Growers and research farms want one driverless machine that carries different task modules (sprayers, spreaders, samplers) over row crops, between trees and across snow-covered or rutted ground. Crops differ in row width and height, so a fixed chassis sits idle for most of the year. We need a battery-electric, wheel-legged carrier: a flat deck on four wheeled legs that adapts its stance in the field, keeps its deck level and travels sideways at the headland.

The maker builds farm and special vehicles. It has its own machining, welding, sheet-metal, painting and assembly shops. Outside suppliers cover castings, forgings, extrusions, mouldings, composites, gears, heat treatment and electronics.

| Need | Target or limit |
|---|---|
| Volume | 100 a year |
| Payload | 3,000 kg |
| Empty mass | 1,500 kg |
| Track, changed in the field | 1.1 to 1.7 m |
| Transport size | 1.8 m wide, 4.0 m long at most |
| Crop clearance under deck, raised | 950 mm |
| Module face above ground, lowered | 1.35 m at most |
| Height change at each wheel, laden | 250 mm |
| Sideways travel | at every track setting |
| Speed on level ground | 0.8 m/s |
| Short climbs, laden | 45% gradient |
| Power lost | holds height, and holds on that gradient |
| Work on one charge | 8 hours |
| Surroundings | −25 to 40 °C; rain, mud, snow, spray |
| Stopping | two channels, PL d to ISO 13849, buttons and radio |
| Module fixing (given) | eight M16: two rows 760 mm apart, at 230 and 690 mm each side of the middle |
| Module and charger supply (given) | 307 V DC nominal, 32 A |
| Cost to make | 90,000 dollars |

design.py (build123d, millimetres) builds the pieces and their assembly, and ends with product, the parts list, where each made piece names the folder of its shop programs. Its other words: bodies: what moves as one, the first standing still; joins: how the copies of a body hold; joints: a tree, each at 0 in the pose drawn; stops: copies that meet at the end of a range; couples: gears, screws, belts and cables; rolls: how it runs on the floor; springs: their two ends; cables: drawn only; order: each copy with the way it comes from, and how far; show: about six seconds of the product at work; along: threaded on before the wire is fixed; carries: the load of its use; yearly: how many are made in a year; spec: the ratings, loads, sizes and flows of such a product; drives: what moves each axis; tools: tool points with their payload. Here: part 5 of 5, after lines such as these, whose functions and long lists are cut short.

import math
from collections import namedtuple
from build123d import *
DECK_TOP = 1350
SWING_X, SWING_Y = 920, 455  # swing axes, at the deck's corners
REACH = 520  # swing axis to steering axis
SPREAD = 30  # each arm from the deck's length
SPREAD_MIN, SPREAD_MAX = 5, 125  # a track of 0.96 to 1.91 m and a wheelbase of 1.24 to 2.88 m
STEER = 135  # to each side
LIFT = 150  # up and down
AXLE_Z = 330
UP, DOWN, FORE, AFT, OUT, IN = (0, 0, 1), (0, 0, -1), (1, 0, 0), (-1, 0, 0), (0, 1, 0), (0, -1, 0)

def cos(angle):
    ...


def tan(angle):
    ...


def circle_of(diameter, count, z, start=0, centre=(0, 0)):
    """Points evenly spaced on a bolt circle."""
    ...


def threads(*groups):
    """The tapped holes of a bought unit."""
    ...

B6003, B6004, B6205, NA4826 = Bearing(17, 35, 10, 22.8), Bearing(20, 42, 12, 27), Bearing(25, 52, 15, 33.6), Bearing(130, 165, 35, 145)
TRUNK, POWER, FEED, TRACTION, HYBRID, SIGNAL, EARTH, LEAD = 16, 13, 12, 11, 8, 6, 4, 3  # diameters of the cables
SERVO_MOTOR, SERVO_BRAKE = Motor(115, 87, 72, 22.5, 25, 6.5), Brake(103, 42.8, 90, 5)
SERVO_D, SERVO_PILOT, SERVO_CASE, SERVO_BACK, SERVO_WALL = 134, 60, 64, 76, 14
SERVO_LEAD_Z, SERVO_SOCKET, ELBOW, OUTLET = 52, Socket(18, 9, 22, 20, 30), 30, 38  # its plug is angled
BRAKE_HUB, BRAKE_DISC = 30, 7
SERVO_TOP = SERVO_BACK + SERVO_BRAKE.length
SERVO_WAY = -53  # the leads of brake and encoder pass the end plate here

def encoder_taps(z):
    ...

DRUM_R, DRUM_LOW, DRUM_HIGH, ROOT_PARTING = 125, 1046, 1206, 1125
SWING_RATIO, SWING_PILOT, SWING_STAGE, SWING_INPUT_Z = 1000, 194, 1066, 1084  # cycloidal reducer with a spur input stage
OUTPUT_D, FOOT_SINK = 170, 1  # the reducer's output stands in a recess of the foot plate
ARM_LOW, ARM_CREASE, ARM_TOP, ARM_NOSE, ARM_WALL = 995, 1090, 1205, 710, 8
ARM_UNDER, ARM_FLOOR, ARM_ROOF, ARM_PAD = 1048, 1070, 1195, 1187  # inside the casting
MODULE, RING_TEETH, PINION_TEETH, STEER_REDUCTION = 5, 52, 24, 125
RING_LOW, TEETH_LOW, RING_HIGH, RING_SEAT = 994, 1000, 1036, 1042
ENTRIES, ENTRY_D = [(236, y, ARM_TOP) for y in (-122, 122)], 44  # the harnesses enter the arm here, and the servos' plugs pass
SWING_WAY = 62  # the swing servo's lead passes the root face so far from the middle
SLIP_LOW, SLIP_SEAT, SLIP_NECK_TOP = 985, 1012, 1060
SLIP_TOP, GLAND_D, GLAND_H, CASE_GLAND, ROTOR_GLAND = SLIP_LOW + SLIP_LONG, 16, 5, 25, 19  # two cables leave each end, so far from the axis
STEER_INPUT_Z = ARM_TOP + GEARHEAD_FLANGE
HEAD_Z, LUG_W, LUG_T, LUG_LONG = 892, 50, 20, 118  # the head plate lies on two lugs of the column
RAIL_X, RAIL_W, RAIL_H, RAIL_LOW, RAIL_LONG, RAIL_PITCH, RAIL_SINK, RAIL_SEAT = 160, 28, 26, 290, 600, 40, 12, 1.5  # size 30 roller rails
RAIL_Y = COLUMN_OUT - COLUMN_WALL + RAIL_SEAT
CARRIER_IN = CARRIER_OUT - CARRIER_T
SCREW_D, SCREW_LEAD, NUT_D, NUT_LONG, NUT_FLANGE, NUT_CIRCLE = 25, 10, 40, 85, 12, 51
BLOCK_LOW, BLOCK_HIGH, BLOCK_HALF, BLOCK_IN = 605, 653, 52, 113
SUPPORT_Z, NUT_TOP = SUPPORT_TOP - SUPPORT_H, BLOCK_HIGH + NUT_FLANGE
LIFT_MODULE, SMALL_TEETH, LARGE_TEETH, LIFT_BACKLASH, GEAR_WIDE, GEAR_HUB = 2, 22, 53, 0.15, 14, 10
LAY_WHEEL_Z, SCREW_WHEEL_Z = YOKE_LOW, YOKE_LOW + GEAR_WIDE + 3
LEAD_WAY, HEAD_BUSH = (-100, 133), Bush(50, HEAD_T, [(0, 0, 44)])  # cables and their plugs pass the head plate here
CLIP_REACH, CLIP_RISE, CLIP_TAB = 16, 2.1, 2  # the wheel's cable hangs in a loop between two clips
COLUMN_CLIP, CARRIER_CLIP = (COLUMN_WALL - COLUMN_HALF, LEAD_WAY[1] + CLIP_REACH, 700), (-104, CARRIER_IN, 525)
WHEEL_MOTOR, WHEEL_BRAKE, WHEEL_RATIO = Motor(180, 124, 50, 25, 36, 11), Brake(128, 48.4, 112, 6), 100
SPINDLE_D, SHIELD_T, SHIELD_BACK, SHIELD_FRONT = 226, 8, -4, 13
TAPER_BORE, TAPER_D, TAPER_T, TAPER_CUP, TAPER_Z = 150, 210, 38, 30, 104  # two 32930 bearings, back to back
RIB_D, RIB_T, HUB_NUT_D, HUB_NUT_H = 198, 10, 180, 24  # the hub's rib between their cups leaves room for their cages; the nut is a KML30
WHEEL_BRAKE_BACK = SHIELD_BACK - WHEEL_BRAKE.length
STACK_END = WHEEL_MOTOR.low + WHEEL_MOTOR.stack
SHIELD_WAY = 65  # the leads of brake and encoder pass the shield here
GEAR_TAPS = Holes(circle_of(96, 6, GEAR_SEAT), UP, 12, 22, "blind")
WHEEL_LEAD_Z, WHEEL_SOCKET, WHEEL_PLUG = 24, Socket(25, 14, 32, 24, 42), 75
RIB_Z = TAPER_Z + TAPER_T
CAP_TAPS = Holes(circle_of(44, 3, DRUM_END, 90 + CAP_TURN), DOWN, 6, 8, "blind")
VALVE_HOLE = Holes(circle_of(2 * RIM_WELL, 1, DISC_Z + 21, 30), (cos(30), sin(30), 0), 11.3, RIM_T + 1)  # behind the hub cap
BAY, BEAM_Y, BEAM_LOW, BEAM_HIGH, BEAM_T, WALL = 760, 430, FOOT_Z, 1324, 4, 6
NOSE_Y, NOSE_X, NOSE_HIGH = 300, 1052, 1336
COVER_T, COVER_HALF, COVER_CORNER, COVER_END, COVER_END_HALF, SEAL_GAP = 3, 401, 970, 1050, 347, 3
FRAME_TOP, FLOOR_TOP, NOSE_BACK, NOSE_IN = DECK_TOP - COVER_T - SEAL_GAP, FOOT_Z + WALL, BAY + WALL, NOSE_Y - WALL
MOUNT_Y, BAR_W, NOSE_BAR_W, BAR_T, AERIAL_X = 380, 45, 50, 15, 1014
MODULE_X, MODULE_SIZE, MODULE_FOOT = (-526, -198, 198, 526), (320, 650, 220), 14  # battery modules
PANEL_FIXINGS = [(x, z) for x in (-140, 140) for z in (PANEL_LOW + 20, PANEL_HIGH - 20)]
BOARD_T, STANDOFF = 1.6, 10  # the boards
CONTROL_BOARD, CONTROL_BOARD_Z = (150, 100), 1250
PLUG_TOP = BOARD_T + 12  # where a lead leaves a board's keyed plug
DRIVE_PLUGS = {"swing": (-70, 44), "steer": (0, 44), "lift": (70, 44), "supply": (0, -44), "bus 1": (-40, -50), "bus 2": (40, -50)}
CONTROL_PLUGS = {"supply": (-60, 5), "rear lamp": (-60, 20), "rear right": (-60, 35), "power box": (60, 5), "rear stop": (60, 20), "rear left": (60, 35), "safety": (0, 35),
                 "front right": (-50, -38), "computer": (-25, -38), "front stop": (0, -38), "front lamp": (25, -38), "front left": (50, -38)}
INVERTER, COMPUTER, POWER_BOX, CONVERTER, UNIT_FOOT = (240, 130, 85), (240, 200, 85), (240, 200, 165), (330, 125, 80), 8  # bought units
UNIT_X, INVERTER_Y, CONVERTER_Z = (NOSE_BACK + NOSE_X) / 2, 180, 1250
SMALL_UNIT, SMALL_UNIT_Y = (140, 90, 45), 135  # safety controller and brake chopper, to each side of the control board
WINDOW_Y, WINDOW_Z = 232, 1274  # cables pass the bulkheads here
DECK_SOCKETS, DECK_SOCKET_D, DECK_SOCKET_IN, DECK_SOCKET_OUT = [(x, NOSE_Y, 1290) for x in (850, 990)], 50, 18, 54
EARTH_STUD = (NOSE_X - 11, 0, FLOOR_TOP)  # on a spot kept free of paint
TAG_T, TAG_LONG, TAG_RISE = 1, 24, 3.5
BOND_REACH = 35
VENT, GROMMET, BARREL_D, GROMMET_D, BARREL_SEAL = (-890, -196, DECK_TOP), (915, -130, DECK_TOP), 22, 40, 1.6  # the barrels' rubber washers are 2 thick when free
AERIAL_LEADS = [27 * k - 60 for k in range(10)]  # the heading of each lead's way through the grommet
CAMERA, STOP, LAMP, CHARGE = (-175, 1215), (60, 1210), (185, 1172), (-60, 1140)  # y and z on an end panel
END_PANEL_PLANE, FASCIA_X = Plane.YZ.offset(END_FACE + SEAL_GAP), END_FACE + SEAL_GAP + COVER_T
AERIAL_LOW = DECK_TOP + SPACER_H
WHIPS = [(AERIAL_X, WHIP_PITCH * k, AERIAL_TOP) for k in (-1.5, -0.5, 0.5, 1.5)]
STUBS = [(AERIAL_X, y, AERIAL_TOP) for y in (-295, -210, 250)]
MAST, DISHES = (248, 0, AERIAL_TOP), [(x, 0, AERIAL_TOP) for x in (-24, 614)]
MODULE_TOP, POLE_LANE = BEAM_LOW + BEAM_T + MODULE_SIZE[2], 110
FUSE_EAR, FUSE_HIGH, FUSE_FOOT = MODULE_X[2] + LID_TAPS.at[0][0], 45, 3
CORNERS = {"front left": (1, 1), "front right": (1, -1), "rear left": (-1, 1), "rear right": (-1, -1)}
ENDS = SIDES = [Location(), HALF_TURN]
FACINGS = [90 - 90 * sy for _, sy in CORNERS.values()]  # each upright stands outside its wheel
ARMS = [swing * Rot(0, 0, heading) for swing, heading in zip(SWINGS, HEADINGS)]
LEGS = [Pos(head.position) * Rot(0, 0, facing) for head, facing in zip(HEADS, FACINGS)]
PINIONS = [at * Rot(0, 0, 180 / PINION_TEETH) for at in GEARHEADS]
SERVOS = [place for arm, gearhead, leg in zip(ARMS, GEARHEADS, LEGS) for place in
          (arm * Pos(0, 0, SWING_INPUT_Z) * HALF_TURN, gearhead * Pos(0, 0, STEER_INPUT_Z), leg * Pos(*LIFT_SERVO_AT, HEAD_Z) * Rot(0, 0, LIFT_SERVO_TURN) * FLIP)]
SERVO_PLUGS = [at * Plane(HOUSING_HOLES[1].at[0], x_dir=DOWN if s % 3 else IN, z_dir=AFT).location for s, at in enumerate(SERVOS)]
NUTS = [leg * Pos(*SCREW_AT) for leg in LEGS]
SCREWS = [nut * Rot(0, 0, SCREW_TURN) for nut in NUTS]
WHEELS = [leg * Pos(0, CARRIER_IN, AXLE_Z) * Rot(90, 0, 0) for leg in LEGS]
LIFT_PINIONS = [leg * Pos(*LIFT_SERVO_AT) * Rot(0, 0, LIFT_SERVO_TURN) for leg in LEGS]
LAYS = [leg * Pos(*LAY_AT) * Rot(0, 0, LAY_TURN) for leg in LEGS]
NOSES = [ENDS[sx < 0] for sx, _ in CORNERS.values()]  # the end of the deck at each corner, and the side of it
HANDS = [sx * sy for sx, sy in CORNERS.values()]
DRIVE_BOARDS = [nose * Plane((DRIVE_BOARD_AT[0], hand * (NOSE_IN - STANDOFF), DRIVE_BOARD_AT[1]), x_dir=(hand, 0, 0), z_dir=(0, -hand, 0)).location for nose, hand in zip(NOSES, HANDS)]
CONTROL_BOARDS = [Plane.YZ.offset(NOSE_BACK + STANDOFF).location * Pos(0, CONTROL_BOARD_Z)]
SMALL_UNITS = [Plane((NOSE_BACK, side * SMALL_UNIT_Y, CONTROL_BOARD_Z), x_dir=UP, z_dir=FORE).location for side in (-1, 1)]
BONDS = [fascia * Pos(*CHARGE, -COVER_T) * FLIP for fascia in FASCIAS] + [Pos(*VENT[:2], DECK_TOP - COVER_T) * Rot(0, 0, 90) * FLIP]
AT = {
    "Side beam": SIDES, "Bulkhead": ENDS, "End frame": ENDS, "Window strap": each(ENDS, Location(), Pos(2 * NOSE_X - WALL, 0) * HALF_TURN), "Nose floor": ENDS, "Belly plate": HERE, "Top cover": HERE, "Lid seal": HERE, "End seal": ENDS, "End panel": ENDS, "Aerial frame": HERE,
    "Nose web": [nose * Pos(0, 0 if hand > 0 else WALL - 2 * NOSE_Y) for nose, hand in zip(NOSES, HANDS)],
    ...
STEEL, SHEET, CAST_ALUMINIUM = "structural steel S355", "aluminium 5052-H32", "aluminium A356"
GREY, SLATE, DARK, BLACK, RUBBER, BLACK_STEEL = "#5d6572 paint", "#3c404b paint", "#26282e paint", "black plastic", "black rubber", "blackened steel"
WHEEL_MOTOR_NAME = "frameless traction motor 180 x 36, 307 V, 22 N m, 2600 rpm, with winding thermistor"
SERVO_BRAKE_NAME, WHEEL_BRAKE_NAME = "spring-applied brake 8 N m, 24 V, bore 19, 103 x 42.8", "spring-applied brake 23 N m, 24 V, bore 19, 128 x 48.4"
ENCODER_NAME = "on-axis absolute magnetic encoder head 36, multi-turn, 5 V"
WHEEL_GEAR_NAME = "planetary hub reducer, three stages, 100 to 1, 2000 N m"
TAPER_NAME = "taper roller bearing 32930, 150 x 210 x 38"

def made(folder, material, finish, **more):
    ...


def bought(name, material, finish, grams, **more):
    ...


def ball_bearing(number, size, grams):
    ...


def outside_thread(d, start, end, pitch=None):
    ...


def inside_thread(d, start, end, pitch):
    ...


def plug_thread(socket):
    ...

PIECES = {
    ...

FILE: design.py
    "Wheel plug": bought("keyed hybrid plug, 630 V, 4 contacts of 75 A and 10 of 5 A, IP67", "zinc", "nickel", 180, threads=plug_thread(WHEEL_SOCKET)),
    "Wheel wave washer": bought("wave spring washer for bearing 6205, 51.6 x 43.5 x 0.6, 100 N", "spring steel", BLACK_STEEL, 2.9, flexible=True),
    "Gear case dowel": bought("slotted spring pin ISO 8752 12 x 28, heavy duty, 104.1 kN", "spring steel", "oiled spring steel", 15),
    "End shield": made("end_shield", "steel C45", BLACK_STEEL),
    "Spindle": made("spindle", "ductile iron", DARK),
    "Spindle screw": {"bought": "ISO4762 M12x40", "finish": BLACK_STEEL},
    "Wheel stator": bought(WHEEL_MOTOR_NAME, "laminated steel and copper", "copper", 4900),
    "Wheel rotor": bought(WHEEL_MOTOR_NAME, "steel with magnets", "nickel", 2400),
    "Wheel shaft": made("wheel_shaft", "steel C45", "steel"),
    "Wheel inner ring": ball_bearing(6205, B6205, 65),
    "Wheel outer ring": ball_bearing(6205, B6205, 63),
    "Wheel key": bought("parallel key DIN 6885 A 6 x 6 x 18", "steel", "steel", 5),
    "Wheel brake": bought(WHEEL_BRAKE_NAME, "steel", "zinc steel", 2400, threads=threads(encoder_taps(WHEEL_BRAKE.length))),
    "Wheel brake disc": bought(WHEEL_BRAKE_NAME, "steel hub, lined disc", "black paint", 220),
    "Wheel brake screw": {"bought": "ISO4762 M6x60", "finish": BLACK_STEEL},
    "Wheel magnet": {"bought": "MAGNET 12x5"},
    "Wheel encoder": bought(ENCODER_NAME, "zinc", BLACK, 35),
    "Wheel encoder screw": {"bought": "ISO4762 M3x8", "finish": BLACK_STEEL},
    "Wheel gear case": bought(WHEEL_GEAR_NAME, "steel", "steel", 11000, threads=threads(GEAR_TAPS)),
    "Wheel gear drum": bought(WHEEL_GEAR_NAME, "steel", BLACK_STEEL, 7500, threads=threads(CAP_TAPS)),
    "Wheel gear input": bought(WHEEL_GEAR_NAME, "steel", "steel", 450),
    "Gear case screw": {"bought": "ISO4762 M12x30", "finish": BLACK_STEEL},
    "Hub": made("hub", "ductile iron", DARK),
    "Hub seal": bought("shaft seal DIN 3760 AS 180 x 215 x 15", "rubber NBR", RUBBER, 200),
    "Hub nut": bought("slotted lock nut KML30, M150 x 2, 180 x 24, with set screws", "steel", BLACK_STEEL, 1400, threads=[inside_thread(TAPER_BORE, 0, HUB_NUT_H, 2)]),
    "Drum screw": {"bought": "ISO10642 M8x25"},
    "Taper cup": bought(TAPER_NAME, "bearing steel 100Cr6", "steel", 1250),
    "Taper cone": bought(TAPER_NAME, "bearing steel 100Cr6", "steel", 2600),
    "Rim": bought("steel wheel rim 14 x 7, six holes on 254, 2400 kg", "steel", "black paint", 9000),
    "Tyre": bought("lugged industrial tyre 26 x 9-14, 20 ply, 2400 kg at 7 bar and 10 km/h", "rubber NR", RUBBER, 17000),
    "Tyre valve": bought("high-pressure snap-in tyre valve for an 11.3 hole, 7 bar, with cap", "rubber EPDM", RUBBER, 8),
    "Wheel bolt": bought("wheel bolt M18 x 1.5 x 40, 10.9", "steel", BLACK_STEEL, 130, threads=[outside_thread(18, 0, -40)]),
    "Hub cap": made("hub_cap", SHEET, SLATE),
    "Hub cap screw": {"bought": "ISO7380 M6x10", "finish": BLACK_STEEL},
}


def share(k, shares, *names):
    """The copies of these pieces that belong to the k-th of so many like units."""
    return [f"{name}-{n + 1}" for name in names for n in range(len(AT[name]) * k // shares, len(AT[name]) * (k + 1) // shares)]


def every(*names):
    return share(0, 1, *names)


def toward(place, way):
    """A unit's direction, in the product."""
    return [round(v, 6) for v in (place * Pos(*way)).position - place.position]


def spot(place, point=(0, 0, 0)):
    return [round(v, 3) for v in (place * Pos(*point)).position]


def put(copies, place=None, way=UP, travel=60):
    return {"put": copies, "from": toward(place or Location(), way), "travel": travel}


def group(name, *steps):
    return {"group": name, "steps": list(steps)}


# Every screw is set with medium threadlocker, which also seals those that pass through the deck's skin, and every dowel with retaining compound at its pressed end; the joins leave both out
# The motors' sockets stand on round housings, so they are set with thread sealant; the joint faces of wheel drives and servos get flange sealant
# Steering teeth, lift gears, ball nuts, carriages, needle bearings and hub bearings are packed with grease as they go in.
BODIES, JOINTS, COUPLES, DRIVES, STOPS, SPRINGS, JOINS, CABLES = {"deck": []}, [], [], [], [], [], [], []


def join(kind, these, those):
    """Each of these to its own of those, or all to the one."""
    JOINS.extend([a, b, kind] for a, b in zip(these, those * len(these) if len(those) == 1 else those))


def joint(name, on, moves, place, axis, point=(0, 0, 0), kind="hinge", **more):
    JOINTS.append({"name": name, "type": kind, "on": on, "moves": moves, "at": spot(place, point), "axis": toward(place, axis), **more})


def servo(s, name, on, axis, *carried):
    """Lists a servo's bodies and joins, and gives its order of assembly."""
    def its(*names):
        return share(s, len(SERVOS), *["Servo " + n for n in names])

    at = SERVOS[s]
    BODIES[on] += its("housing", "stator", "end plate", "outer ring", "brake", "brake screw", "encoder", "encoder screw", "wave washer", "socket", "plug") + share(s, len(SERVOS), "Tie screw")
    BODIES[name] = its("shaft", "rotor", "inner ring", "key", "brake disc", "magnet") + list(carried)
    joint(name, on, name, at, axis, (0, 0, SERVO_MOTOR.low))
    join("glue", its("stator", "rotor", "magnet"), its("housing", "shaft", "shaft"))
    join("press", its("inner ring"), its("shaft"))
    bearings = its("inner ring", "outer ring")
    return group(name + " servo", put(its("housing")), put(its("socket"), at, AFT, 15), put(its("stator"), at),
                 group(name + " shaft", put(its("shaft")), put(its("rotor"), at, UP, 110), put(bearings[0::2], at, DOWN, 70), put(bearings[1::2], at)),
                 put([f"@{name} shaft"], at, UP, 120), put(its("wave washer"), at, UP, 70), put(its("end plate"), at, UP, 70), put(its("key"), at, FORE, 10), put(its("brake", "brake disc"), at), put(its("brake screw"), at),
                 put(its("magnet"), at, UP, 20), put(its("encoder"), at, UP, 20), put(its("encoder screw"), at, UP, 20))

def corner(k, name):
    """Lists one leg's bodies, joints, gearing and joins, and gives its order of assembly."""
    def its(*names):
        return share(k, len(CORNERS), *names)

    def ties(n):
        return put(share(3 * k + n, len(SERVOS), "Tie screw"), SERVOS[3 * k + n], UP, 90)

    def plug(n):
        return put(share(3 * k + n, len(SERVOS), "Servo plug"), SERVO_PLUGS[3 * k + n], UP, 16)

    def motor(n):
        return share(3 * k + n, len(SERVOS), "Servo stator", "Servo rotor")

    arm, upright, carrier, wheel, pinion, screw, lay, rotor = [f"{name} {part}" for part in ("arm", "upright", "carrier", "wheel", "pinion", "screw", "lay shaft", "wheel motor")]
    swing, steer, lift, drive = [f"{name} {axis}" for axis in ("swing", "steer", "lift", "drive")]
    a, u, w, hand, clips = ARMS[k], LEGS[k], WHEELS[k], HANDS[k], its("Cable clip", "Clip screw")
    (lay_wheel, screw_wheel), buffers = its("Lift wheel"), its("Swing buffer")
    BODIES[arm] = its("Arm root", "Swing reducer case", "Case screw", "Kingpin outer ring", "Arm", "Root washer", "Root bolt", "Root dowel", "Root diamond pin", "Trunk bush", "Traction bush", "Swing buffer", "Swing seal", "Tower cap", "Tower screw", "Encoder dome",
                      "Dome screw", "Steering encoder", "Steering encoder screw", "Gearhead case", "Gearhead screw", "Slewing inner ring", "Inner ring screw", "Gear guard", "Gear guard screw",
                      "Tower gasket", "Tower washer", "Dome gasket", "Dome washer", "Post bush", "Slip ring case", "Slip ring screw")
    BODIES[pinion] = its("Gearhead output", "Pinion", "Pinion washer", "Pinion bolt")
    BODIES[upright] = its("Yoke", "Slewing gear ring", "Gear ring washer", "Gear ring screw", "Head plate", "Column", "Yoke bolt", "Rail", "Rail screw", "Support outer ring", "Support screw", "Shroud", "Shroud screw",
                          "Guard", "Guard screw", "Head cover", "Head cover screw", "Encoder post", "Steering magnet", "Yoke pin", "Yoke diamond pin", "Head bush", "Head lug", "Yoke screw",
                          "Steering dog", "Dog screw", "Lift buffer", "Screw cover", "Servo cap", "Cap clamp", "Lay outer ring", "Slip ring rotor", "Slip ring pin") + clips[0::2]
    BODIES[lay] = its("Lay shaft", "Lay key", "Lay inner ring") + [lay_wheel]
    BODIES[screw] = its("Ball screw", "Stop washer", "Stop bolt", "Support inner ring", "Screw lock nut", "Screw key", "Screw circlip") + [screw_wheel]
    BODIES[carrier] = its("Carrier", "Carriage", "Carriage screw", "Nut block", "Block screw", "Ball nut", "Nut screw", "Motor cover", "Motor cover screw", "End shield", "Spindle", "Spindle screw", "Wheel stator",
                          "Wheel outer ring", "Wheel brake", "Wheel brake screw", "Wheel encoder", "Wheel encoder screw", "Wheel gear case", "Gear case screw", "Hub nut", "Taper cone",
                          "Motor gasket", "Motor cover washer", "Wheel socket", "Wheel plug", "Wheel wave washer", "Gear case dowel", "Screw sheath", "Sheath plug") + clips[1::2]
    BODIES[wheel] = its("Hub", "Hub seal", "Taper cup", "Wheel gear drum", "Drum screw", "Rim", "Tyre", "Tyre valve", "Wheel bolt", "Hub cap", "Hub cap screw")
    BODIES[rotor] = its("Wheel shaft", "Wheel rotor", "Wheel inner ring", "Wheel key", "Wheel brake disc", "Wheel magnet", "Wheel gear input")

    forward = (0, 0, -cos(FACINGS[k]))  # every wheel turns about +y
    joint(swing, "deck", arm, a, (0, 0, hand), (0, 0, ROOT_PARTING), range=[SPREAD_MIN - SPREAD, SPREAD_MAX - SPREAD])
    joint(steer, arm, upright, u, UP, (0, 0, RING_HIGH), range=[-STEER, STEER])
    joint(lift, upright, carrier, u, DOWN, (RAIL_X, RAIL_Y - RAIL_H / 2, BLOCK_LOW), "slide", range=[-LIFT, LIFT])
    joint(drive, carrier, wheel, w, forward, (0, 0, RIB_Z))
    joint(pinion, arm, pinion, PINIONS[k], UP, (0, 0, ARM_FLOOR))
    joint(screw, upright, screw, SCREWS[k], UP, (0, 0, SUPPORT_Z))
    joint(lay, upright, lay, LAYS[k], UP, (0, 0, LAY_WHEEL_Z))
    joint(rotor, carrier, rotor, w, forward, (0, 0, STACK_END))
    swing_servo = servo(3 * k, swing + " motor", arm, (0, 0, hand), *its("Swing reducer input"))
    steer_servo = servo(3 * k + 1, steer + " motor", arm, UP, *its("Gearhead input"))
    lift_servo = servo(3 * k + 2, lift + " motor", upright, DOWN, *its("Lift pinion", "Pinion set screw"))
    COUPLES.extend([
        {"follows": swing + " motor", "drive": swing, "ratio": SWING_RATIO, "between": its("Swing reducer input", "Swing reducer output"), "unit": True},
        {"follows": pinion, "drive": steer, "ratio": -RING_TEETH / PINION_TEETH, "between": its("Pinion", "Slewing gear ring")},
        {"follows": steer + " motor", "drive": pinion, "ratio": STEER_REDUCTION, "between": its("Gearhead input", "Gearhead output"), "unit": True},
        {"follows": screw, "drive": lift, "ratio": 360 / SCREW_LEAD, "between": its("Ball screw", "Ball nut"), "unit": True},
        {"follows": lay, "drive": screw, "ratio": -LARGE_TEETH / SMALL_TEETH, "between": its("Lay shaft") + [screw_wheel]},
        {"follows": lift + " motor", "drive": lay, "ratio": -LARGE_TEETH / SMALL_TEETH, "between": its("Lift pinion") + [lay_wheel]},
        {"follows": rotor, "drive": drive, "ratio": -WHEEL_RATIO, "between": its("Wheel gear input", "Wheel gear drum"), "unit": True}])
    # The servos give 4.3 N m all day and 12 N m for seconds, at 1300 rpm; the wheel motor 22 N m at 2600 rpm. The gearing sets the peaks: the steering's is its gearbox's 550 N m through 52 to 24 teeth.
    # The swing outdoes the wheel's pull on the arm's reach. A lift raises the 23 kN of a stance on two wheels in 8 seconds, and its brake holds 32 kN.
    DRIVES.extend([{"joint": swing, "by": motor(0), "rated": 3150, "peak": 5000, "speed": 7.8, "brake": True},
                   {"joint": steer, "by": motor(1), "rated": 1020, "peak": 1150, "speed": 28, "brake": True},
                   {"joint": lift, "by": motor(2), "rated": 13400, "peak": 30000, "speed": 37, "brake": True},
                   {"joint": drive, "by": its("Wheel stator", "Wheel rotor"), "rated": 1950, "peak": 3000, "speed": 156, "brake": True}])
    STOPS.extend([{"joint": lift, "at": -LIFT, "between": its("Carrier", "Lift buffer")[:2]}, {"joint": lift, "at": LIFT, "between": its("Ball nut", "Stop washer")}])
    SPRINGS.append({"copy": its("Screw cover")[0], "from": [carrier, spot(NUTS[k], (0, 0, NUT_TOP))], "to": [upright, spot(NUTS[k], (0, 0, SUPPORT_Z))]})

    join("weld", its("Head lug"), its("Column"))
    join("glue", its("Wheel stator", "Wheel rotor", "Wheel magnet", "Steering magnet"), its("Spindle", "Wheel shaft", "Wheel shaft", "Encoder post"))
    join("glue", its("Screw sheath"), its("Nut block"))
    join("glue", its("Lift buffer"), its("Head plate"))  # self-adhesive
    join("glue", its("Tower gasket", "Dome gasket", "Motor gasket"), its("Arm", "Arm", "Carrier"))  # self-adhesive
    join("press", its("Wheel inner ring"), its("Wheel shaft"))
    join("press", its("Lay inner ring"), its("Lay shaft"))
    join("press", its("Tyre", "Tyre valve"), its("Rim"))  # the tyre's beads are levered over the rim and seated by its air
    join("press", its("Kingpin outer ring", "Kingpin inner ring", "Post bush", "Head bush", "Swing seal", "Sheath plug"), its("Arm root", "Kingpin", "Arm", "Head plate", "Arm root", "Screw sheath"))
    join("press", its("Trunk bush", "Traction bush"), its("Arm"))
    join("press", its("Swing dowel"), its("Foot plate"))
    join("press", its("Gear case dowel"), its("Spindle"))
    join("press", its("Slip ring pin"), its("Yoke"))
    join("press", its("Yoke pin", "Yoke diamond pin"), its("Head lug"))
    join("press", its("Taper cup", "Hub seal"), its("Hub"))
    join("press", its("Root dowel", "Root diamond pin"), its("Arm root"))
    join("press", its("Servo cap"), its("Servo end plate")[2:])
    join("clamp", its("Cap clamp"), its("Servo cap"))

    tapers, bearings, lay_bearings = its("Taper cup", "Taper cone"), its("Wheel inner ring", "Wheel outer ring"), its("Lay inner ring", "Lay outer ring")
    wheel_drive = group(
        drive, put(its("Spindle")), put(its("Wheel socket"), w, OUT, 20), put(its("Gear case dowel"), w, UP, 120),
        group(name + " hub", put(its("Hub")), put(tapers[0::2], w, DOWN), put(its("Hub seal"), w, DOWN, 20)),
        put([f"@{name} hub"], w, UP, 135), put(tapers[1::2], w, UP, 70), put(its("Hub nut"), w, UP, 30), put(its("Wheel gear case", "Wheel gear drum", "Wheel gear input"), w, UP, 130),
        put(its("Drum screw"), w), put(its("Gear case screw"), w, DOWN, 120), put(its("Wheel stator"), w, DOWN, 80),
        group(rotor + " shaft", put(its("Wheel shaft")), put(its("Wheel rotor"), w, DOWN, 120), put(bearings[0::2], w, UP, 70), put(bearings[1::2], w, DOWN, 70), put(its("Wheel key")[1:], w, FORE, 10)),
        put(its("Wheel wave washer"), w, DOWN, 100), put([f"@{rotor} shaft"], w, DOWN, 140), put(its("End shield"), w, DOWN, 70), put(its("Wheel key")[:1], w, FORE, 10), put(its("Wheel brake", "Wheel brake disc"), w, DOWN),
        put(its("Wheel brake screw"), w, DOWN, 70), put(its("Wheel magnet"), w, DOWN, 20), put(its("Wheel encoder"), w, DOWN, 20), put(its("Wheel encoder screw"), w, DOWN, 20))
    slide = group(
        name + " slide", put(its("Carrier")), put(clips[1:2], u, IN, 20), put(clips[3:], u, IN, 20), wheel_drive, put(["@" + drive], w, UP, 80), put(its("Spindle screw"), u, OUT),
        put(its("Motor gasket", "Motor cover washer"), u, OUT), put(its("Motor cover"), u, OUT), put(its("Motor cover screw"), u, OUT, 30),
        put(its("Carriage"), u, OUT, 20), put(its("Carriage screw"), u, IN, 40), put(its("Nut block"), u, IN, 20), put(its("Block screw"), u, IN, 90),
        put(its("Screw sheath"), u, DOWN, 20), put(its("Sheath plug"), u, DOWN, 20),
        group(screw, put(its("Ball screw", "Ball nut")), put(its("Stop washer"), u, DOWN, 10), put(its("Stop bolt"), u, DOWN, 30)), put(["@" + screw], u, UP, 330), put(its("Nut screw"), u, UP, 30),
        put(its("Screw cover"), u, UP, 300), put(its("Support inner ring", "Support outer ring"), u, UP, 100))
    column = group(
        name + " column", put(its("Column")), put(its("Head lug"), u, UP, 30), put(its("Rail"), u, IN, 140), put(its("Rail screw"), u, IN, 40), put(its("Yoke pin", "Yoke diamond pin"), u, UP, 30),
        group(name + " head", put(its("Head plate")), put(its("Lift buffer", "Head cover"), u, DOWN, 20), put(its("Head cover screw"), u, DOWN, 20), put(its("Head bush"), u, UP, 30)), put([f"@{name} head"], u, UP, 40),
        group(lift, lift_servo, put([f"@{lift} motor servo"]), put(its("Lift pinion"), u, UP, 40), put(its("Pinion set screw"), LIFT_PINIONS[k], OUT, 20)), put(["@" + lift], u, DOWN), ties(2),
        put(its("Servo cap"), u, DOWN, 70), put(its("Cap clamp"), u, DOWN, 70), plug(2), slide, put([f"@{name} slide"], u, DOWN, 680), put(its("Support screw"), u), put(its("Screw lock nut"), u, UP, 70),
        group(lay, put(its("Lay shaft")), put(its("Lay key"), LAYS[k], FORE, 10), put([lay_wheel], u, DOWN, 40), put(lay_bearings[0::2], u, DOWN, 20), put(lay_bearings[1::2], u, UP, 20)), put(["@" + lay], u),
        put(its("Screw key"), SCREWS[k], FORE, 6), put([screw_wheel], u, UP, 40), put(its("Screw circlip"), u, UP, 10),
        put(its("Encoder post"), u, UP, 20), put(its("Steering magnet"), u, UP, 10), put(clips[:1], u, FORE, 20), put(clips[2:3], u, FORE, 20), {"put": its("Wheel plug"), "path": [[0, 0, 40], toward(u, (0, -330, 0))]})
    root = group(
        name + " root", put(its("Arm root")), put(its("Root dowel", "Root diamond pin"), a, FORE, 20), *[put([copy], at, UP, 20) for copy, at in zip(buffers, AT["Swing buffer"][3 * k:])],
        group(swing, put(its("Swing reducer case", "Swing reducer output", "Swing reducer input")), swing_servo, put([f"@{swing} motor servo"], a), ties(0)),
        put(["@" + swing], a, DOWN, 180), put(its("Case screw"), a, DOWN), plug(0), put(its("Kingpin outer ring", "Swing seal"), a))
    return group(
        name + " leg", put(its("Arm")), put(its("Post bush", "Trunk bush", "Traction bush", "Tower gasket", "Tower washer", "Dome gasket", "Dome washer"), a, UP, 30),
        put(its("Steering encoder"), a, UP, 20), put(its("Steering encoder screw"), a, UP, 20), put(its("Encoder dome"), a, UP, 20), put(its("Dome screw"), a, UP, 20),
        put(its("Gearhead case", "Gearhead input", "Gearhead output"), a, UP, 220), put(its("Gearhead screw"), a, UP, 40),
        steer_servo, put([f"@{steer} motor servo"], a), ties(1), plug(1), put(its("Tower cap"), a, UP, 150), put(its("Tower screw"), a, UP, 20),
        put(its("Pinion"), a, DOWN), put(its("Pinion washer"), a, DOWN, 10), put(its("Pinion bolt"), a, DOWN, 30),
        group(name + " ring", put(its("Slewing inner ring", "Slewing gear ring")), put(its("Steering dog"), a, UP, 10), put(its("Dog screw"), a, UP, 30)),
        put([f"@{name} ring"], a, DOWN), put(its("Inner ring screw"), a, DOWN, 70), put(its("Gear guard"), a, DOWN, 20), put(its("Gear guard screw"), a, DOWN, 20),
        root, put([f"@{name} root"], a, AFT, 30), put(its("Root washer"), a, AFT, 20), put(its("Root bolt"), a, AFT, 65),
        put(its("Slip ring case", "Slip ring rotor"), a, DOWN, 160), put(its("Slip ring screw"), a, DOWN, 30), group(name + " yoke", put(its("Yoke")), put(its("Slip ring pin"), u, UP, 40)),
        put([f"@{name} yoke"], a, DOWN, 30), put(its("Gear ring washer"), a, DOWN), put(its("Gear ring screw"), a, DOWN, 110), column, put([f"@{name} column"], u, DOWN, 310), put(its("Yoke bolt", "Yoke screw"), u, DOWN, 70),
        put(its("Guard"), u, IN, 10), put(its("Guard screw"), u, IN, 20), put(its("Shroud"), u, OUT, 170), put(its("Shroud screw"), u, OUT, 20),
        group(wheel, put(its("Rim")), put(its("Tyre valve"), w, VALVE_HOLE.way, 40), {"put": its("Tyre"), "in_place": "opened"}), put(["@" + wheel], u, IN, 170), put(its("Wheel bolt"), u, IN, 100), put(its("Hub cap"), u, IN, 50), put(its("Hub cap screw"), u, IN, 50))


# The frame is MAG welded in a jig, tight all round each seam.
for k, nose in enumerate(NOSES):
    end = int(k > 1)
    join("weld", share(k, 4, "Nose web", "Foot plate", "Crown plate"), share(end, 2, "Bulkhead"))
    join("weld", share(k, 4, "Foot plate", "Crown plate") + share(end, 2, "Nose floor", "End frame", "Nose bar"), share(k, 4, "Nose web"))
    join("weld", share(k, 4, "Foot plate", "Crown plate"), share(end, 2, "End frame"))
    join("weld", share(k, 4, "Foot plate", "Crown plate"), share(k, 4, "Stop post"))
    join("weld", share(k, 4, "Knee"), share(end, 2, "Bulkhead"))
    join("weld", share(k, 4, "Stop pad", "Knee"), 3 * share(k % 2, 2, "Side beam") + share(k, 4, "Nose web"))
for k in range(2):
    join("weld", every("Bulkhead") + share(k, 2, "Module rail"), share(k, 2, "Side beam"))
    join("weld", every("Cross bar", "Bulkhead"), share(k, 2, "Module rail"))
    join("weld", share(k, 2, "Bulkhead", "End frame"), share(k, 2, "Nose floor"))
    join("weld", share(k, 2, "Nose bar"), share(k, 2, "End frame"))
    join("weld", share(k, 2, "Window strap"), share(k, 2, "End frame"))
join("weld", every("Cross bar")[::-2], every("Bulkhead"))
join("press", every("Brace dowel"), [every("Cross bar")[(n + 2) // 4] for n in range(8)])
join("glue", every("Reflector"), [copy for copy in every("Side beam", "End frame") for _ in range(2)])
join("weld", every("Weld bush"), [copy for copy in every("Side panel") for _ in PANEL_FIXINGS])
join("glue", every("Lid seal", "End seal"), [every("Module rail")[0], *every("End frame")])  # self-adhesive
join("glue", every("Side beam", "Bulkhead", "Nose floor"), every("Belly plate"))  # structural adhesive, on laps of 50 and more
join("press", every("Grommet"), every("Top cover"))
for k in range(2):
    join("press", share(k, 2, "Upper edge trim", "Lower edge trim"), share(k, 2, "Bulkhead"))

ORDER = [put(every("Side beam")), put(every("Module rail"), travel=30), put(every("Cross bar"), travel=30)]
ORDER += [put(share(k, 4, "Stop pad", "Knee")[:3], nose, FORE, 200) for k, nose in enumerate(NOSES)]
for k, end in enumerate(ENDS):
    ORDER += [put(share(k, 2, name), end, FORE, travel) for name, travel in (("Bulkhead", 20), ("Nose web", 20), ("Nose floor", 290), ("Foot plate", 290), ("Crown plate", 290), ("Stop post", 70), ("Nose bar", 70), ("Window strap", 20), ("End frame", 20))]
ORDER += [put(every("Knee")[2::3], travel=20)]
ORDER += [{"put": every("Upper edge trim", "Lower edge trim"), "in_place": "wound"}]  # pushed on along the edge
ORDER += [{"put": share(k, 2, name), "path": [[0, 0, 110], toward(end, (60, 0, 0))]} for k, end in enumerate(ENDS) for name in ("Earth tag", "Earth screw")]
for k, at in enumerate(DRIVE_BOARDS):
    ORDER += [{"put": share(k, 4, name), "path": [toward(at, (0, 0, 70)), toward(NOSES[k], (330, 0, 0))]} for name in ("Drive standoff", "Drive board", "Drive board screw")]
    ORDER += [put(share(k, 4, "Deck socket", "Traction socket"), at, DOWN, 30), {"put": share(k, 4, "Socket nut"), "path": [toward(at, (0, 0, 40)), toward(NOSES[k], (-40, 0, 0)), [0, 0, 120]]}]
ORDER += [{"put": every(name), "path": [[40, 0, 0], [0, 0, 200]]} for name in ("Control standoff", "Control board", "Control board screw")]
ORDER += [{"put": share(k, 4, "Inverter"), "path": [[0, 0, 100], toward(nose, (0, -hand * INVERTER_Y, 0)), toward(nose, (300, 0, 0))]} for k, (nose, hand) in enumerate(zip(NOSES, HANDS))]
ORDER += [{"put": every(name), "path": [[0, 0, 100], toward(end, (300, 0, 0))]} for name, end in zip(("Computer", "Power box"), ENDS)]
ORDER += [{"put": share(k, 3, "Unit screw") + share(4 + k, 6, "Unit screw"), "path": [[0, 0, 190], toward(end, (300, 0, 0))]} for k, end in enumerate(ENDS)]
ORDER += [{"put": every(name), "path": [[60, 0, 0], [0, 0, 200]]} for name in ("Safety controller", "Brake chopper", "Small unit screw")]
ORDER += [{"put": every(name), "path": [[-20, 0, 0], [0, 0, 200]]} for name in ("Converter", "Converter screw")]
for k, at in enumerate(AT["Side panel"]):
    ORDER += [group(f"side panel {k + 1}", put(share(k, 6, "Side panel")), put(share(k, 6, "Weld bush"), at, IN, 30)), put([f"@side panel {k + 1}"], at, OUT, 30)]
for k, side in enumerate(SIDES):
    ORDER += [put(share(k, 4, "Reflector"), side, OUT, 30), {"put": share(k, 2, "Panel screw"), "path": [toward(side, (0, -120, 0)), [0, 0, 340]]}]
ORDER += [put(every("Belly plate", "Lashing eye"), way=DOWN, travel=30), put(every("Battery module"), travel=360), put(every("Module screw"), way=DOWN, travel=30),
          {"put": every("Pack fuse", "Pole clip"), "path": [[0, 0, 20], [150, 0, 0], [0, 0, 130]]}, put(every("Pack fuse screw", "Pole clip screw"), travel=150),
          *[put(every(name), travel=30) for name in ("Brace dowel", "Brace", "Brace screw")]]
for k, name in enumerate(CORNERS):
    ORDER += [corner(k, name), {"put": [f"@{name} leg"], "path": [[0, 0, FOOT_SINK + 0.1], toward(ARMS[k], (330, 0, 0))]},
              group(name + " kingpin", put(share(k, 4, "Kingpin")), put(share(k, 4, "Kingpin inner ring"), way=DOWN, travel=40)),
              put([f"@{name} kingpin"], travel=80), put(share(k, 4, "Kingpin screw"), travel=40), *[put(share(k, 4, piece), way=DOWN, travel=50) for piece in ("Swing dowel", "Output washer", "Output screw")]]
for k, end in enumerate(ENDS):
    ORDER += [group(f"end panel {k + 1}", put(share(k, 2, "End panel")), put(share(k, 2, "Panel seal"), end, FORE, 10),
                    put(share(k, 2, "Camera", "Stop button", "Lamp", "Power socket"), end, FORE, 50), put(share(k, 3, "Bonding tag"), end, AFT, 20), put(share(k, 2, "Panel nut"), end, AFT, 50)),
              put(share(k, 2, "End seal", "End washer"), end, FORE, 10), put([f"@end panel {k + 1}"] + share(k + 2, 4, "Reflector"), end, FORE, 60), put(share(k, 2, "End screw"), end, FORE, 20)]
ORDER += [put(every("Lid seal", "Cover washer", "Cover spacer", "Mount washer"), travel=30),
          group("lid", put(every("Top cover")), put(every("Vent seal", "Grommet"), travel=30), put(every("Vent"), travel=30),
                put(share(2, 3, "Bonding tag"), way=DOWN, travel=20), put(every("Vent nut"), way=DOWN, travel=30)), put(["@lid"], travel=80),
          put(every("Mount plug", "Cover screw", "Spacer"), travel=30), put(every("Aerial frame"), travel=20), put(every("Aerial screw"), travel=50), put(every("Whip", "Stub aerial", "Mast", "Satellite aerial"), travel=20)]

# The electrics
# 307 V: four battery modules in series, with a 160 A fuse in a service plug at the string's middle; both poles are insulated from the frame.
#   The power box (125 A fuse) feeds the four inverters (20 A each, 60 A peak) and the converter through its two main contactors and a fuse for each.
#   Each socket has a contactor of its own, ahead of these, and is dead until a plug closes its pilot contact; a charger's pilot keeps the main contactors open.
# 48 V: converter, 125 A, which the controller shares out among the four drive boards (a 60 A fuse each; 15 A an axis, 45 A peak, on terminals of 85 A and contacts of 48 A).
#   What a sinking deck gives back goes to the battery or, when that is full or switched off, to the brake chopper. Each board makes 24 V 3 A for its brakes, and 5 V for its encoders.
# 24 V: converter, by a second feed in the same cable from ahead of the contactors, to the control board, and from there through a 5 A fuse to the computer, the lamps and the safety controller; the computer feeds the cameras.
# Swing, steering and lift: motor, brake and encoder of each servo by one plug and one hybrid cable to its own bridge, brake switch and encoder input of that corner's drive board;
#   the steering encoder on the steering axis's RS-485 line. All cross the swing joint in one trunk, which plugs into the deck.
# Wheel: motor, thermistor, brake and encoder by one plug and one hybrid cable to the deck's second socket (75 A) and that corner's inverter.
# Slip ring: the wheel's and the lift's three phases and their earth on seven ways of 30 A, 60 A peak; their brakes, encoders and screens and the thermistor on sixteen of 5 A.
#   Its rotor's two cables end in the motors' plugs; those of its case are led out of the arm before they get their plugs for the deck.
# Stop: two pulsed channels run through both buttons to the safety controller, which also receives the operator's radio stop by the mast, and must be reset from his handset.
#   Each channel feeds one main contactor, whose mirror contact it reads back, and one enable line of 24 V. A drive board feeds its gate drivers and brakes, and an inverter
#   gives torque, only while both lines are live; otherwise the brakes fall in.
# Bus: CAN and the enable lines run from the control board to each drive board and on to its inverter; CAN also to the power box. The modules report to the power box.
# Earth: a stud in each nose bonds the frame to the power box and to the computer, and leads go on to end panels and top cover; a core in each power cable carries it to inverters, converter, sockets and motors.
# Heat: the units' cold plates are bolted with thermal paste to the frame, a square metre of steel at each nose, which passes some 150 W of level work to the air. The motors' stators are bonded in metal.
ORANGE, GREEN = "#d8691c rubber", "#7fa62b rubber"


def cable(d, *runs, finish=RUBBER):
    """A cable along runs (body, place, corners). Its corners are rounded to four diameters, where there is room."""
    bodies, points = zip(*[(body, (place * Pos(*corner)).position) for body, place, corners in runs for corner in corners])
    spans = [b - a for a, b in zip(points, points[1:])]
    turns = [0, *[tan(a.get_angle(b) / 2) for a, b in zip(spans, spans[1:])], 0]
    room = [0.98 * span.length / (a + b + 1e-6) for span, a, b in zip(spans, turns, turns[1:])]
    through = []
    for k, (body, point) in enumerate(zip(bodies, points)):
        back = turns[k] * min(4 * d, *room[max(k - 1, 0):k + 1])
        ways = [(spans[n].normalized(), side) for n, side in ((k - 1, -1), (k, 1)) if 0 <= n < len(spans)]
        through += [[body, [round(v, 2) for v in point + way * side * back], [round(v, 4) for v in way]] for way, side in ways[:1 + (back > 0.01)]]
    CABLES.append({"d": d, "finish": finish, "through": through})


def on_deck(place, *corners):
    return "deck", place, corners


def plugged(at, point, rise):
    """A lead's end in a board's plug."""
    return on_deck(at, (*point, PLUG_TOP), (*point, PLUG_TOP + rise))


def back(run):
    return run[0], run[1], run[2][::-1]


FRONT, REAR = ENDS
BACKS, UNIT_TOP, BOX_TOP, BARREL_END = UNIT_X - INVERTER[0] / 2 + 20, FLOOR_TOP + INVERTER[2], FLOOR_TOP + POWER_BOX[2], FASCIA_X + BARREL_SEAL - 18
TERMINAL_Z, LANE_Z, WELL_X, WAY_Z = MODULE_TOP + 14, 1252, BAY - 20, 1132  # over the battery, down past its ends and through the bulkheads


def down_to_box(y, z=LANE_Z):
    return on_deck(FRONT, (-WELL_X, y, z), (-WELL_X, y, WAY_Z), (-BACKS, y, WAY_Z))


def link(d, y, start, end, finish=RUBBER):
    """An arch between two terminals (x, z)."""
    top = max(start[1], end[1]) + 3.4 * d
    cable(d, on_deck(FRONT, (start[0], y, start[1]), (start[0], y, top), (end[0], y, top), (end[0], y, end[1])), finish=finish)


TERMINALS = [(x + side * 100, TERMINAL_Z) for x in MODULE_X for side in (-1, 1)]
STRING = [*TERMINALS[:4], *[(x, MODULE_TOP + FUSE_HIGH) for x in (-15, 15)], *TERMINALS[4:]]
for d, y, ends, finish in ((POWER, WINDOW_Y, STRING, ORANGE), (SIGNAL, -WINDOW_Y, TERMINALS, RUBBER)):
    for start, end in zip(ends[1::2], ends[2::2]):
        link(d, y, start, end, finish)
HIGH_LANE, CLIPPED = LANE_Z + 30, MODULE_TOP + POWER / 2 + CLIP_RISE
for d, x, y, lanes, finish in ((POWER, TERMINALS[0][0], WINDOW_Y, [(-630, 50, HIGH_LANE)], ORANGE), (SIGNAL, TERMINALS[0][0], -WINDOW_Y, [(-630, -25, HIGH_LANE)], RUBBER),
                               (POWER, TERMINALS[-1][0], WINDOW_Y, [(560, POLE_LANE, HIGH_LANE), (440, POLE_LANE, CLIPPED), (-420, POLE_LANE, CLIPPED), (-520, POLE_LANE, HIGH_LANE), (-580, 5, HIGH_LANE)], ORANGE)):
    cable(d, on_deck(FRONT, (x, y, TERMINAL_Z), (x, y, HIGH_LANE), *lanes), down_to_box(lanes[-1][1], HIGH_LANE), finish=finish)
cable(POWER, on_deck(FRONT, (BARREL_END, *CHARGE), (1010, *CHARGE), (900, CHARGE[0], WAY_Z), (WELL_X, CHARGE[0], WAY_Z), (WELL_X, CHARGE[0], LANE_Z)), down_to_box(CHARGE[0]), finish=ORANGE)
cable(POWER, on_deck(REAR, (BARREL_END, *CHARGE), (2 * UNIT_X - BACKS, *CHARGE)), finish=ORANGE)
CONVERTER_FACE, CONVERTER_SIDE = NOSE_BACK + CONVERTER[2], CONVERTER[0] / 2 - 20
cable(TRACTION, on_deck(REAR, (900, -70, BOX_TOP), (900, -70, 1215), (900, -120, 1270), (CONVERTER_FACE, -120, 1270)), finish=ORANGE)


def rearward(plug, turn_x):
    """From the control board through both bulkheads' windows, as far as the rear bay."""
    y, z = CONTROL_PLUGS[plug]
    lane = math.copysign(WINDOW_Y + 24, y)
    return plugged(CONTROL_BOARDS[0], (y, z), 30), on_deck(FRONT, (820, lane, CONTROL_BOARD_Z + z), (-turn_x, lane, CONTROL_BOARD_Z + z))


STOP_END = (FASCIA_X + BARREL_SEAL - 45, *STOP)
for end in ENDS:
    x, _, z = EARTH_STUD
    cable(EARTH, on_deck(end, (x, TAG_LONG, z + TAG_RISE), (x, 60, z + TAG_RISE), (x, 60, z + 50), (2 * UNIT_X - BACKS, 60, z + 50)), finish=GREEN)
    y, z = CHARGE[0] + BOND_REACH, CHARGE[1]
    cable(EARTH, on_deck(end, (FASCIA_X - COVER_T - TAG_T, y, z), (1035, y, z), (1035, y, FLOOR_TOP + 50), (2 * UNIT_X - BACKS, y, FLOOR_TOP + 50)), finish=GREEN)
cable(EARTH, on_deck(BONDS[2], (BOND_REACH, 0, TAG_T), (BOND_REACH, 0, 40)), on_deck(REAR, (-VENT[0], 60, 1260), (-VENT[0], 60, BOX_TOP)), finish=GREEN)
SMALL_FACE = NOSE_BACK + SMALL_UNIT[2]
cable(HYBRID, plugged(CONTROL_BOARDS[0], CONTROL_PLUGS["safety"], 60), on_deck(SMALL_UNITS[0], (CONTROL_PLUGS["safety"][1], 0, STANDOFF + PLUG_TOP + 60), (CONTROL_PLUGS["safety"][1], 0, SMALL_UNIT[2])))
cable(FEED, on_deck(FRONT, *[(x, y, CONVERTER_Z) for x, y in ((790, SMALL_UNIT_Y + SMALL_UNIT[1] / 2), (790, WINDOW_Y + 34), (-790, WINDOW_Y + 34), (-790, CONVERTER_SIDE))]))
cable(HYBRID, *rearward("supply", 802), on_deck(REAR, (802, CONVERTER_SIDE, 1255)))
cable(SIGNAL, *rearward("power box", 802), on_deck(REAR, (802, -200, 1255), (830, -200, 1135), (830, -POWER_BOX[1] / 2, 1135)))
cable(SIGNAL, *rearward("rear lamp", 816), on_deck(REAR, (816, 178, 1270), (985, 172, LAMP[1]), (1020, *LAMP), (BARREL_END, *LAMP)))
cable(SIGNAL, *rearward("rear stop", 816), on_deck(REAR, (816, -178, 1270), (940, -178, 1270), (970, *STOP), STOP_END))
cable(SIGNAL, plugged(CONTROL_BOARDS[0], CONTROL_PLUGS["front lamp"], 50), on_deck(FRONT, (960, 165, LAMP[1]), (1015, *LAMP), (BARREL_END, *LAMP)))
cable(SIGNAL, plugged(CONTROL_BOARDS[0], CONTROL_PLUGS["front stop"], 110), on_deck(FRONT, (970, *STOP), STOP_END))
cable(HYBRID, plugged(CONTROL_BOARDS[0], CONTROL_PLUGS["computer"], 45), on_deck(FRONT, (835, -25, UNIT_TOP)))
cable(SIGNAL, on_deck(FRONT, (1003, -90, UNIT_TOP), (1003, -90, 1150), (1000, *CAMERA), (BARREL_END, *CAMERA)))
cable(SIGNAL, on_deck(FRONT, (BACKS, 20, 1065), (WELL_X, 20, 1065), (WELL_X, 20, 1233), (600, 165, 1233)), on_deck(REAR, (WELL_X, -165, 1233), (WELL_X, -165, 1150), (930, -165, 1150), (1000, *CAMERA), (BARREL_END, *CAMERA)))

# The aerials' leads come up through the grommet and fan out over the cover to their studs.
for k, (x, y, _) in enumerate(sorted([*WHIPS, *STUBS]) + sorted([MAST, *DISHES], reverse=True)):
    (gx, gy, _), (fx, fy, _) = [circle_of(d, 1, 0, AERIAL_LEADS[k], GROMMET)[0] for d in (24, 90)]
    near, lying = (x - 30, y) if x == AERIAL_X else (x + 10, y - 30), DECK_TOP + LEAD / 2 + 0.5
    source = [(SMALL_FACE, gy, 1230), (gx, gy, 1230)] if x == MAST[0] else [(gx + 65, gy + 55, UNIT_TOP), (gx + 65, gy + 45, 1110), (gx, gy, 1180)]
    cable(LEAD, on_deck(FRONT, *source, (gx, gy, DECK_TOP + 17), (fx, fy, DECK_TOP + 13), (*near, lying), (x, y, lying), (x, y, AERIAL_LOW)))

LOOP_LOW, LOOP_HIGH = 395, 585  # the wheel cable's loop, which rolls through the lift's whole stroke
CASE_OUTLET, ROTOR_OUTLET = SLIP_TOP + GLAND_H, SLIP_LOW - GLAND_H  # the cables lie still on each side of the slip ring

for k, (name, nose, hand, drive_board) in enumerate(zip(CORNERS, NOSES, HANDS, DRIVE_BOARDS)):
    def handed(body, place, *corners):
        return body, place, [(x, hand * y, z) for x, y, z in corners]

    arm, upright, carrier = [f"{name} {part}" for part in ("arm", "upright", "carrier")]
    a, u, w, side = ARMS[k], LEGS[k], WHEELS[k], CORNERS[name][1]
    (trunk_x, _, socket_z), (wheel_x, _, _) = DECK_SOCKETS
    inner, outer = ("bus 1", "bus 2")[::hand]

    # in the deck
    if nose is FRONT:
        cable(POWER, handed("deck", nose, (830, 150, UNIT_TOP), (830, 150, WAY_Z + 8), (WELL_X, 150, WAY_Z + 8), (WELL_X, 150, LANE_Z), (600, 150, LANE_Z), (500, 85, LANE_Z)), down_to_box(85 * side), finish=ORANGE)
        cable(FEED, plugged(drive_board, DRIVE_PLUGS["supply"], 66), handed("deck", nose, (UNIT_X, 204, 1304), (-818, 204, 1304), (-818, CONVERTER_SIDE, 1304)))
        bus = [plugged(CONTROL_BOARDS[0], CONTROL_PLUGS[name], 36)]
    else:
        cable(POWER, handed("deck", nose, (985, 155, UNIT_TOP), (985, 155, 1140), (985, POWER_BOX[1] / 2, 1140)), finish=ORANGE)
        cable(FEED, plugged(drive_board, DRIVE_PLUGS["supply"], 145), handed("deck", nose, (UNIT_X, 125, 1228), (CONVERTER_FACE, 125, 1228)))
        bus = rearward(name, 824)
    cable(SIGNAL, *bus, handed("deck", nose, (820, 240, 1120)), back(plugged(drive_board, DRIVE_PLUGS[inner], 30)))
    cable(SIGNAL, plugged(drive_board, DRIVE_PLUGS[outer], 36), handed("deck", nose, (UNIT_X + 40, 234, UNIT_TOP)))
    for axis, (dx, dz, rise) in zip(("swing", "steer", "lift")[::hand], ((-7, -3, 40), (2, -6, 34), (4, 5, 44))):
        cable(HYBRID, plugged(drive_board, DRIVE_PLUGS[axis], rise), handed("deck", nose, (trunk_x + dx, NOSE_IN - STANDOFF - PLUG_TOP - rise, socket_z + dz), (trunk_x + dx, NOSE_Y - DECK_SOCKET_IN, socket_z + dz)))
    cable(TRACTION, handed("deck", nose, (wheel_x, 200, UNIT_TOP), (wheel_x, 200, socket_z), (wheel_x, NOSE_Y - DECK_SOCKET_IN, socket_z)), finish=ORANGE)

    # from the deck's plugs over the swing axis into the arm; the wheel's cable arches higher, as its bush swings away from its plug
    (sx, sy, _), low = ENTRIES[1], ARM_PAD - 2
    trunk, traction = [(handed("deck", nose, (x, NOSE_Y + DECK_SOCKET_OUT, socket_z), (x, NOSE_Y + DECK_SOCKET_OUT + 28, socket_z), (SWING_X + over, SWING_Y + 15, socket_z + 10)),
                        handed(arm, a, (sx, y, socket_z + arch))) for x, over, y, arch in ((trunk_x, -16, sy, 14), (wheel_x, 16, -sy, 64))]
    cable(TRUNK, *trunk, handed(arm, a, (sx, sy, low)))

    # in the arm as far as the slip ring's case, and from its rotor into the column
    swing_plug, steer_plug, lift_plug = SERVO_PLUGS[3 * k:3 * k + 3]
    outlet, level = (OUTLET, 0, ELBOW), SWING_INPUT_Z + SERVO_LEAD_Z
    cable(HYBRID, handed(arm, a, (sx - 4, sy, low), (sx - 4, sy, level)), (arm, a, [(sx - 4, SWING_WAY, level)]), (arm, swing_plug, [(SWING_WAY + 2, 0, ELBOW), outlet]))
    cable(HYBRID, handed(arm, a, (sx, sy - 4, low), (sx, sy - 4, 1152)), (arm, steer_plug, [(STEER_INPUT_Z + SERVO_LEAD_Z - 1152, 0, ELBOW), outlet]))
    cable(LEAD, handed(arm, a, (sx, sy + 6, low), (sx, sy + 6, 1172), (420, 90, 1172), (REACH - 29, 0, 1172), (REACH - 29, 0, ARM_TOP + 5), (REACH - 18, 0, ARM_TOP + 5)))
    cable(HYBRID, handed(arm, a, (sx + 4, sy, low), (sx + 4, sy, 1150), (410, 95, 1155), (REACH, CASE_GLAND, 1185), (REACH, CASE_GLAND, CASE_OUTLET)))
    cable(TRACTION, *traction, handed(arm, a, (sx, -sy, 1115), (410, -95, 1170), (REACH, -CASE_GLAND, ARM_ROOF), (REACH, -CASE_GLAND, CASE_OUTLET)))
    cable(HYBRID, (upright, u, [(0, ROTOR_GLAND, ROTOR_OUTLET), (0, ROTOR_GLAND, 940), (-84, ROTOR_GLAND, 940)]), (upright, lift_plug, [(948 - HEAD_Z + SERVO_LEAD_Z, 0, ELBOW), outlet]))
    rise, way = TRACTION / 2 + CLIP_RISE, (LEAD_WAY[0] - 10, LEAD_WAY[1] + 5)
    fixed, moving = (COLUMN_CLIP[0] + rise, LEAD_WAY[1]), (CARRIER_CLIP[0] - CLIP_REACH, CARRIER_IN - rise)
    cable(TRACTION, (upright, u, [(0, -ROTOR_GLAND, ROTOR_OUTLET), (0, -ROTOR_GLAND, 925), (way[0], -ROTOR_GLAND, 925), (*way, 955), (*way, 860), (*fixed, 750), (*fixed, LOOP_LOW)]),
          (carrier, u, [(*moving, LOOP_LOW), (*moving, LOOP_HIGH), (0, CARRIER_IN - WHEEL_LEAD_Z, LOOP_HIGH), (0, CARRIER_IN - WHEEL_LEAD_Z, AXLE_Z + SPINDLE_D / 2 + WHEEL_PLUG)]))

    # inside each motor, the leads of brake and encoder are tied to the winding as far as the socket
    for body, at in zip((arm, arm, upright), SERVOS[3 * k:]):
        z = SERVO_MOTOR.low + SERVO_MOTOR.stack + SERVO_MOTOR.winding
        cable(LEAD, (body, at, [(SERVO_WAY + 3.5, 0, z), (SERVO_WAY + 3.5, 0, SERVO_BACK + BRAKE_DISC)]))
        cable(LEAD, (body, at, [(SERVO_WAY - 1, 0, z), (SERVO_WAY - 1, 0, SERVO_TOP + 7), (-18, 0, SERVO_TOP + 7)]))
    z = WHEEL_MOTOR.low - WHEEL_MOTOR.winding
    cable(TRACTION, (carrier, w, [(0, y, WHEEL_LEAD_Z) for y in (SPINDLE_D / 2 - WHEEL_SOCKET.stub, WHEEL_MOTOR.outside / 2)]))
    cable(LEAD, (carrier, w, [(-2, SHIELD_WAY - 2, level) for level in (z, SHIELD_BACK - BRAKE_DISC)]))
    cable(LEAD, (carrier, w, [(2, SHIELD_WAY + 2, z), *[(*at, WHEEL_BRAKE_BACK - 7) for at in ((2, SHIELD_WAY + 2), (32, 20), (32, 0), (18, 0))]]))

PAYLOAD = 3000


def all_corners(axis, value):
    return {f"{name} {axis}": value for name in CORNERS}


def spread_to(angle):
    """The arms swing while every wheel keeps its heading."""
    return {**all_corners("swing", angle - SPREAD), **{f"{name} steer": hand * (SPREAD - angle) for name, hand in zip(CORNERS, HANDS)}}


product = {
    "name": "Wheel-legged all-terrain carrier",
    "yearly": 100,
    "pieces": PIECES, "bodies": BODIES, "joins": JOINS, "joints": JOINTS, "couples": COUPLES, "stops": STOPS, "springs": SPRINGS, "drives": DRIVES, "cables": CABLES, "order": ORDER,
    "rolls": {"along": [1, 0, 0], "wheels": [[f"{name} drive", f"Tyre-{k + 1}"] for k, name in enumerate(CORNERS)]},
    "tools": [{"on": "Module rail-1", "at": [0, 0, DECK_TOP], "payload_kg": PAYLOAD}],
    "carries": [{"on": every("Module rail"), "newtons": 9.81 * PAYLOAD}],
    "show": [{"move": {"roll": 700, **spread_to(90)}, "seconds": 1.6},
             *[{"move": {"roll": 800 + 100 * (2 * k + n), f"{name} lift": lift}, "seconds": 0.35} for k, name in enumerate(CORNERS) for n, lift in enumerate((-LIFT, 0))],
             {"move": {"roll": 0, **spread_to(SPREAD)}, "seconds": 1.6}, {"move": all_corners("steer", 90), "seconds": 0.8}, {"move": all_corners("steer", 0), "seconds": 0.8}],
    "spec": {"grams": 1500000, "volts": 307, "run_hours": 8},
}
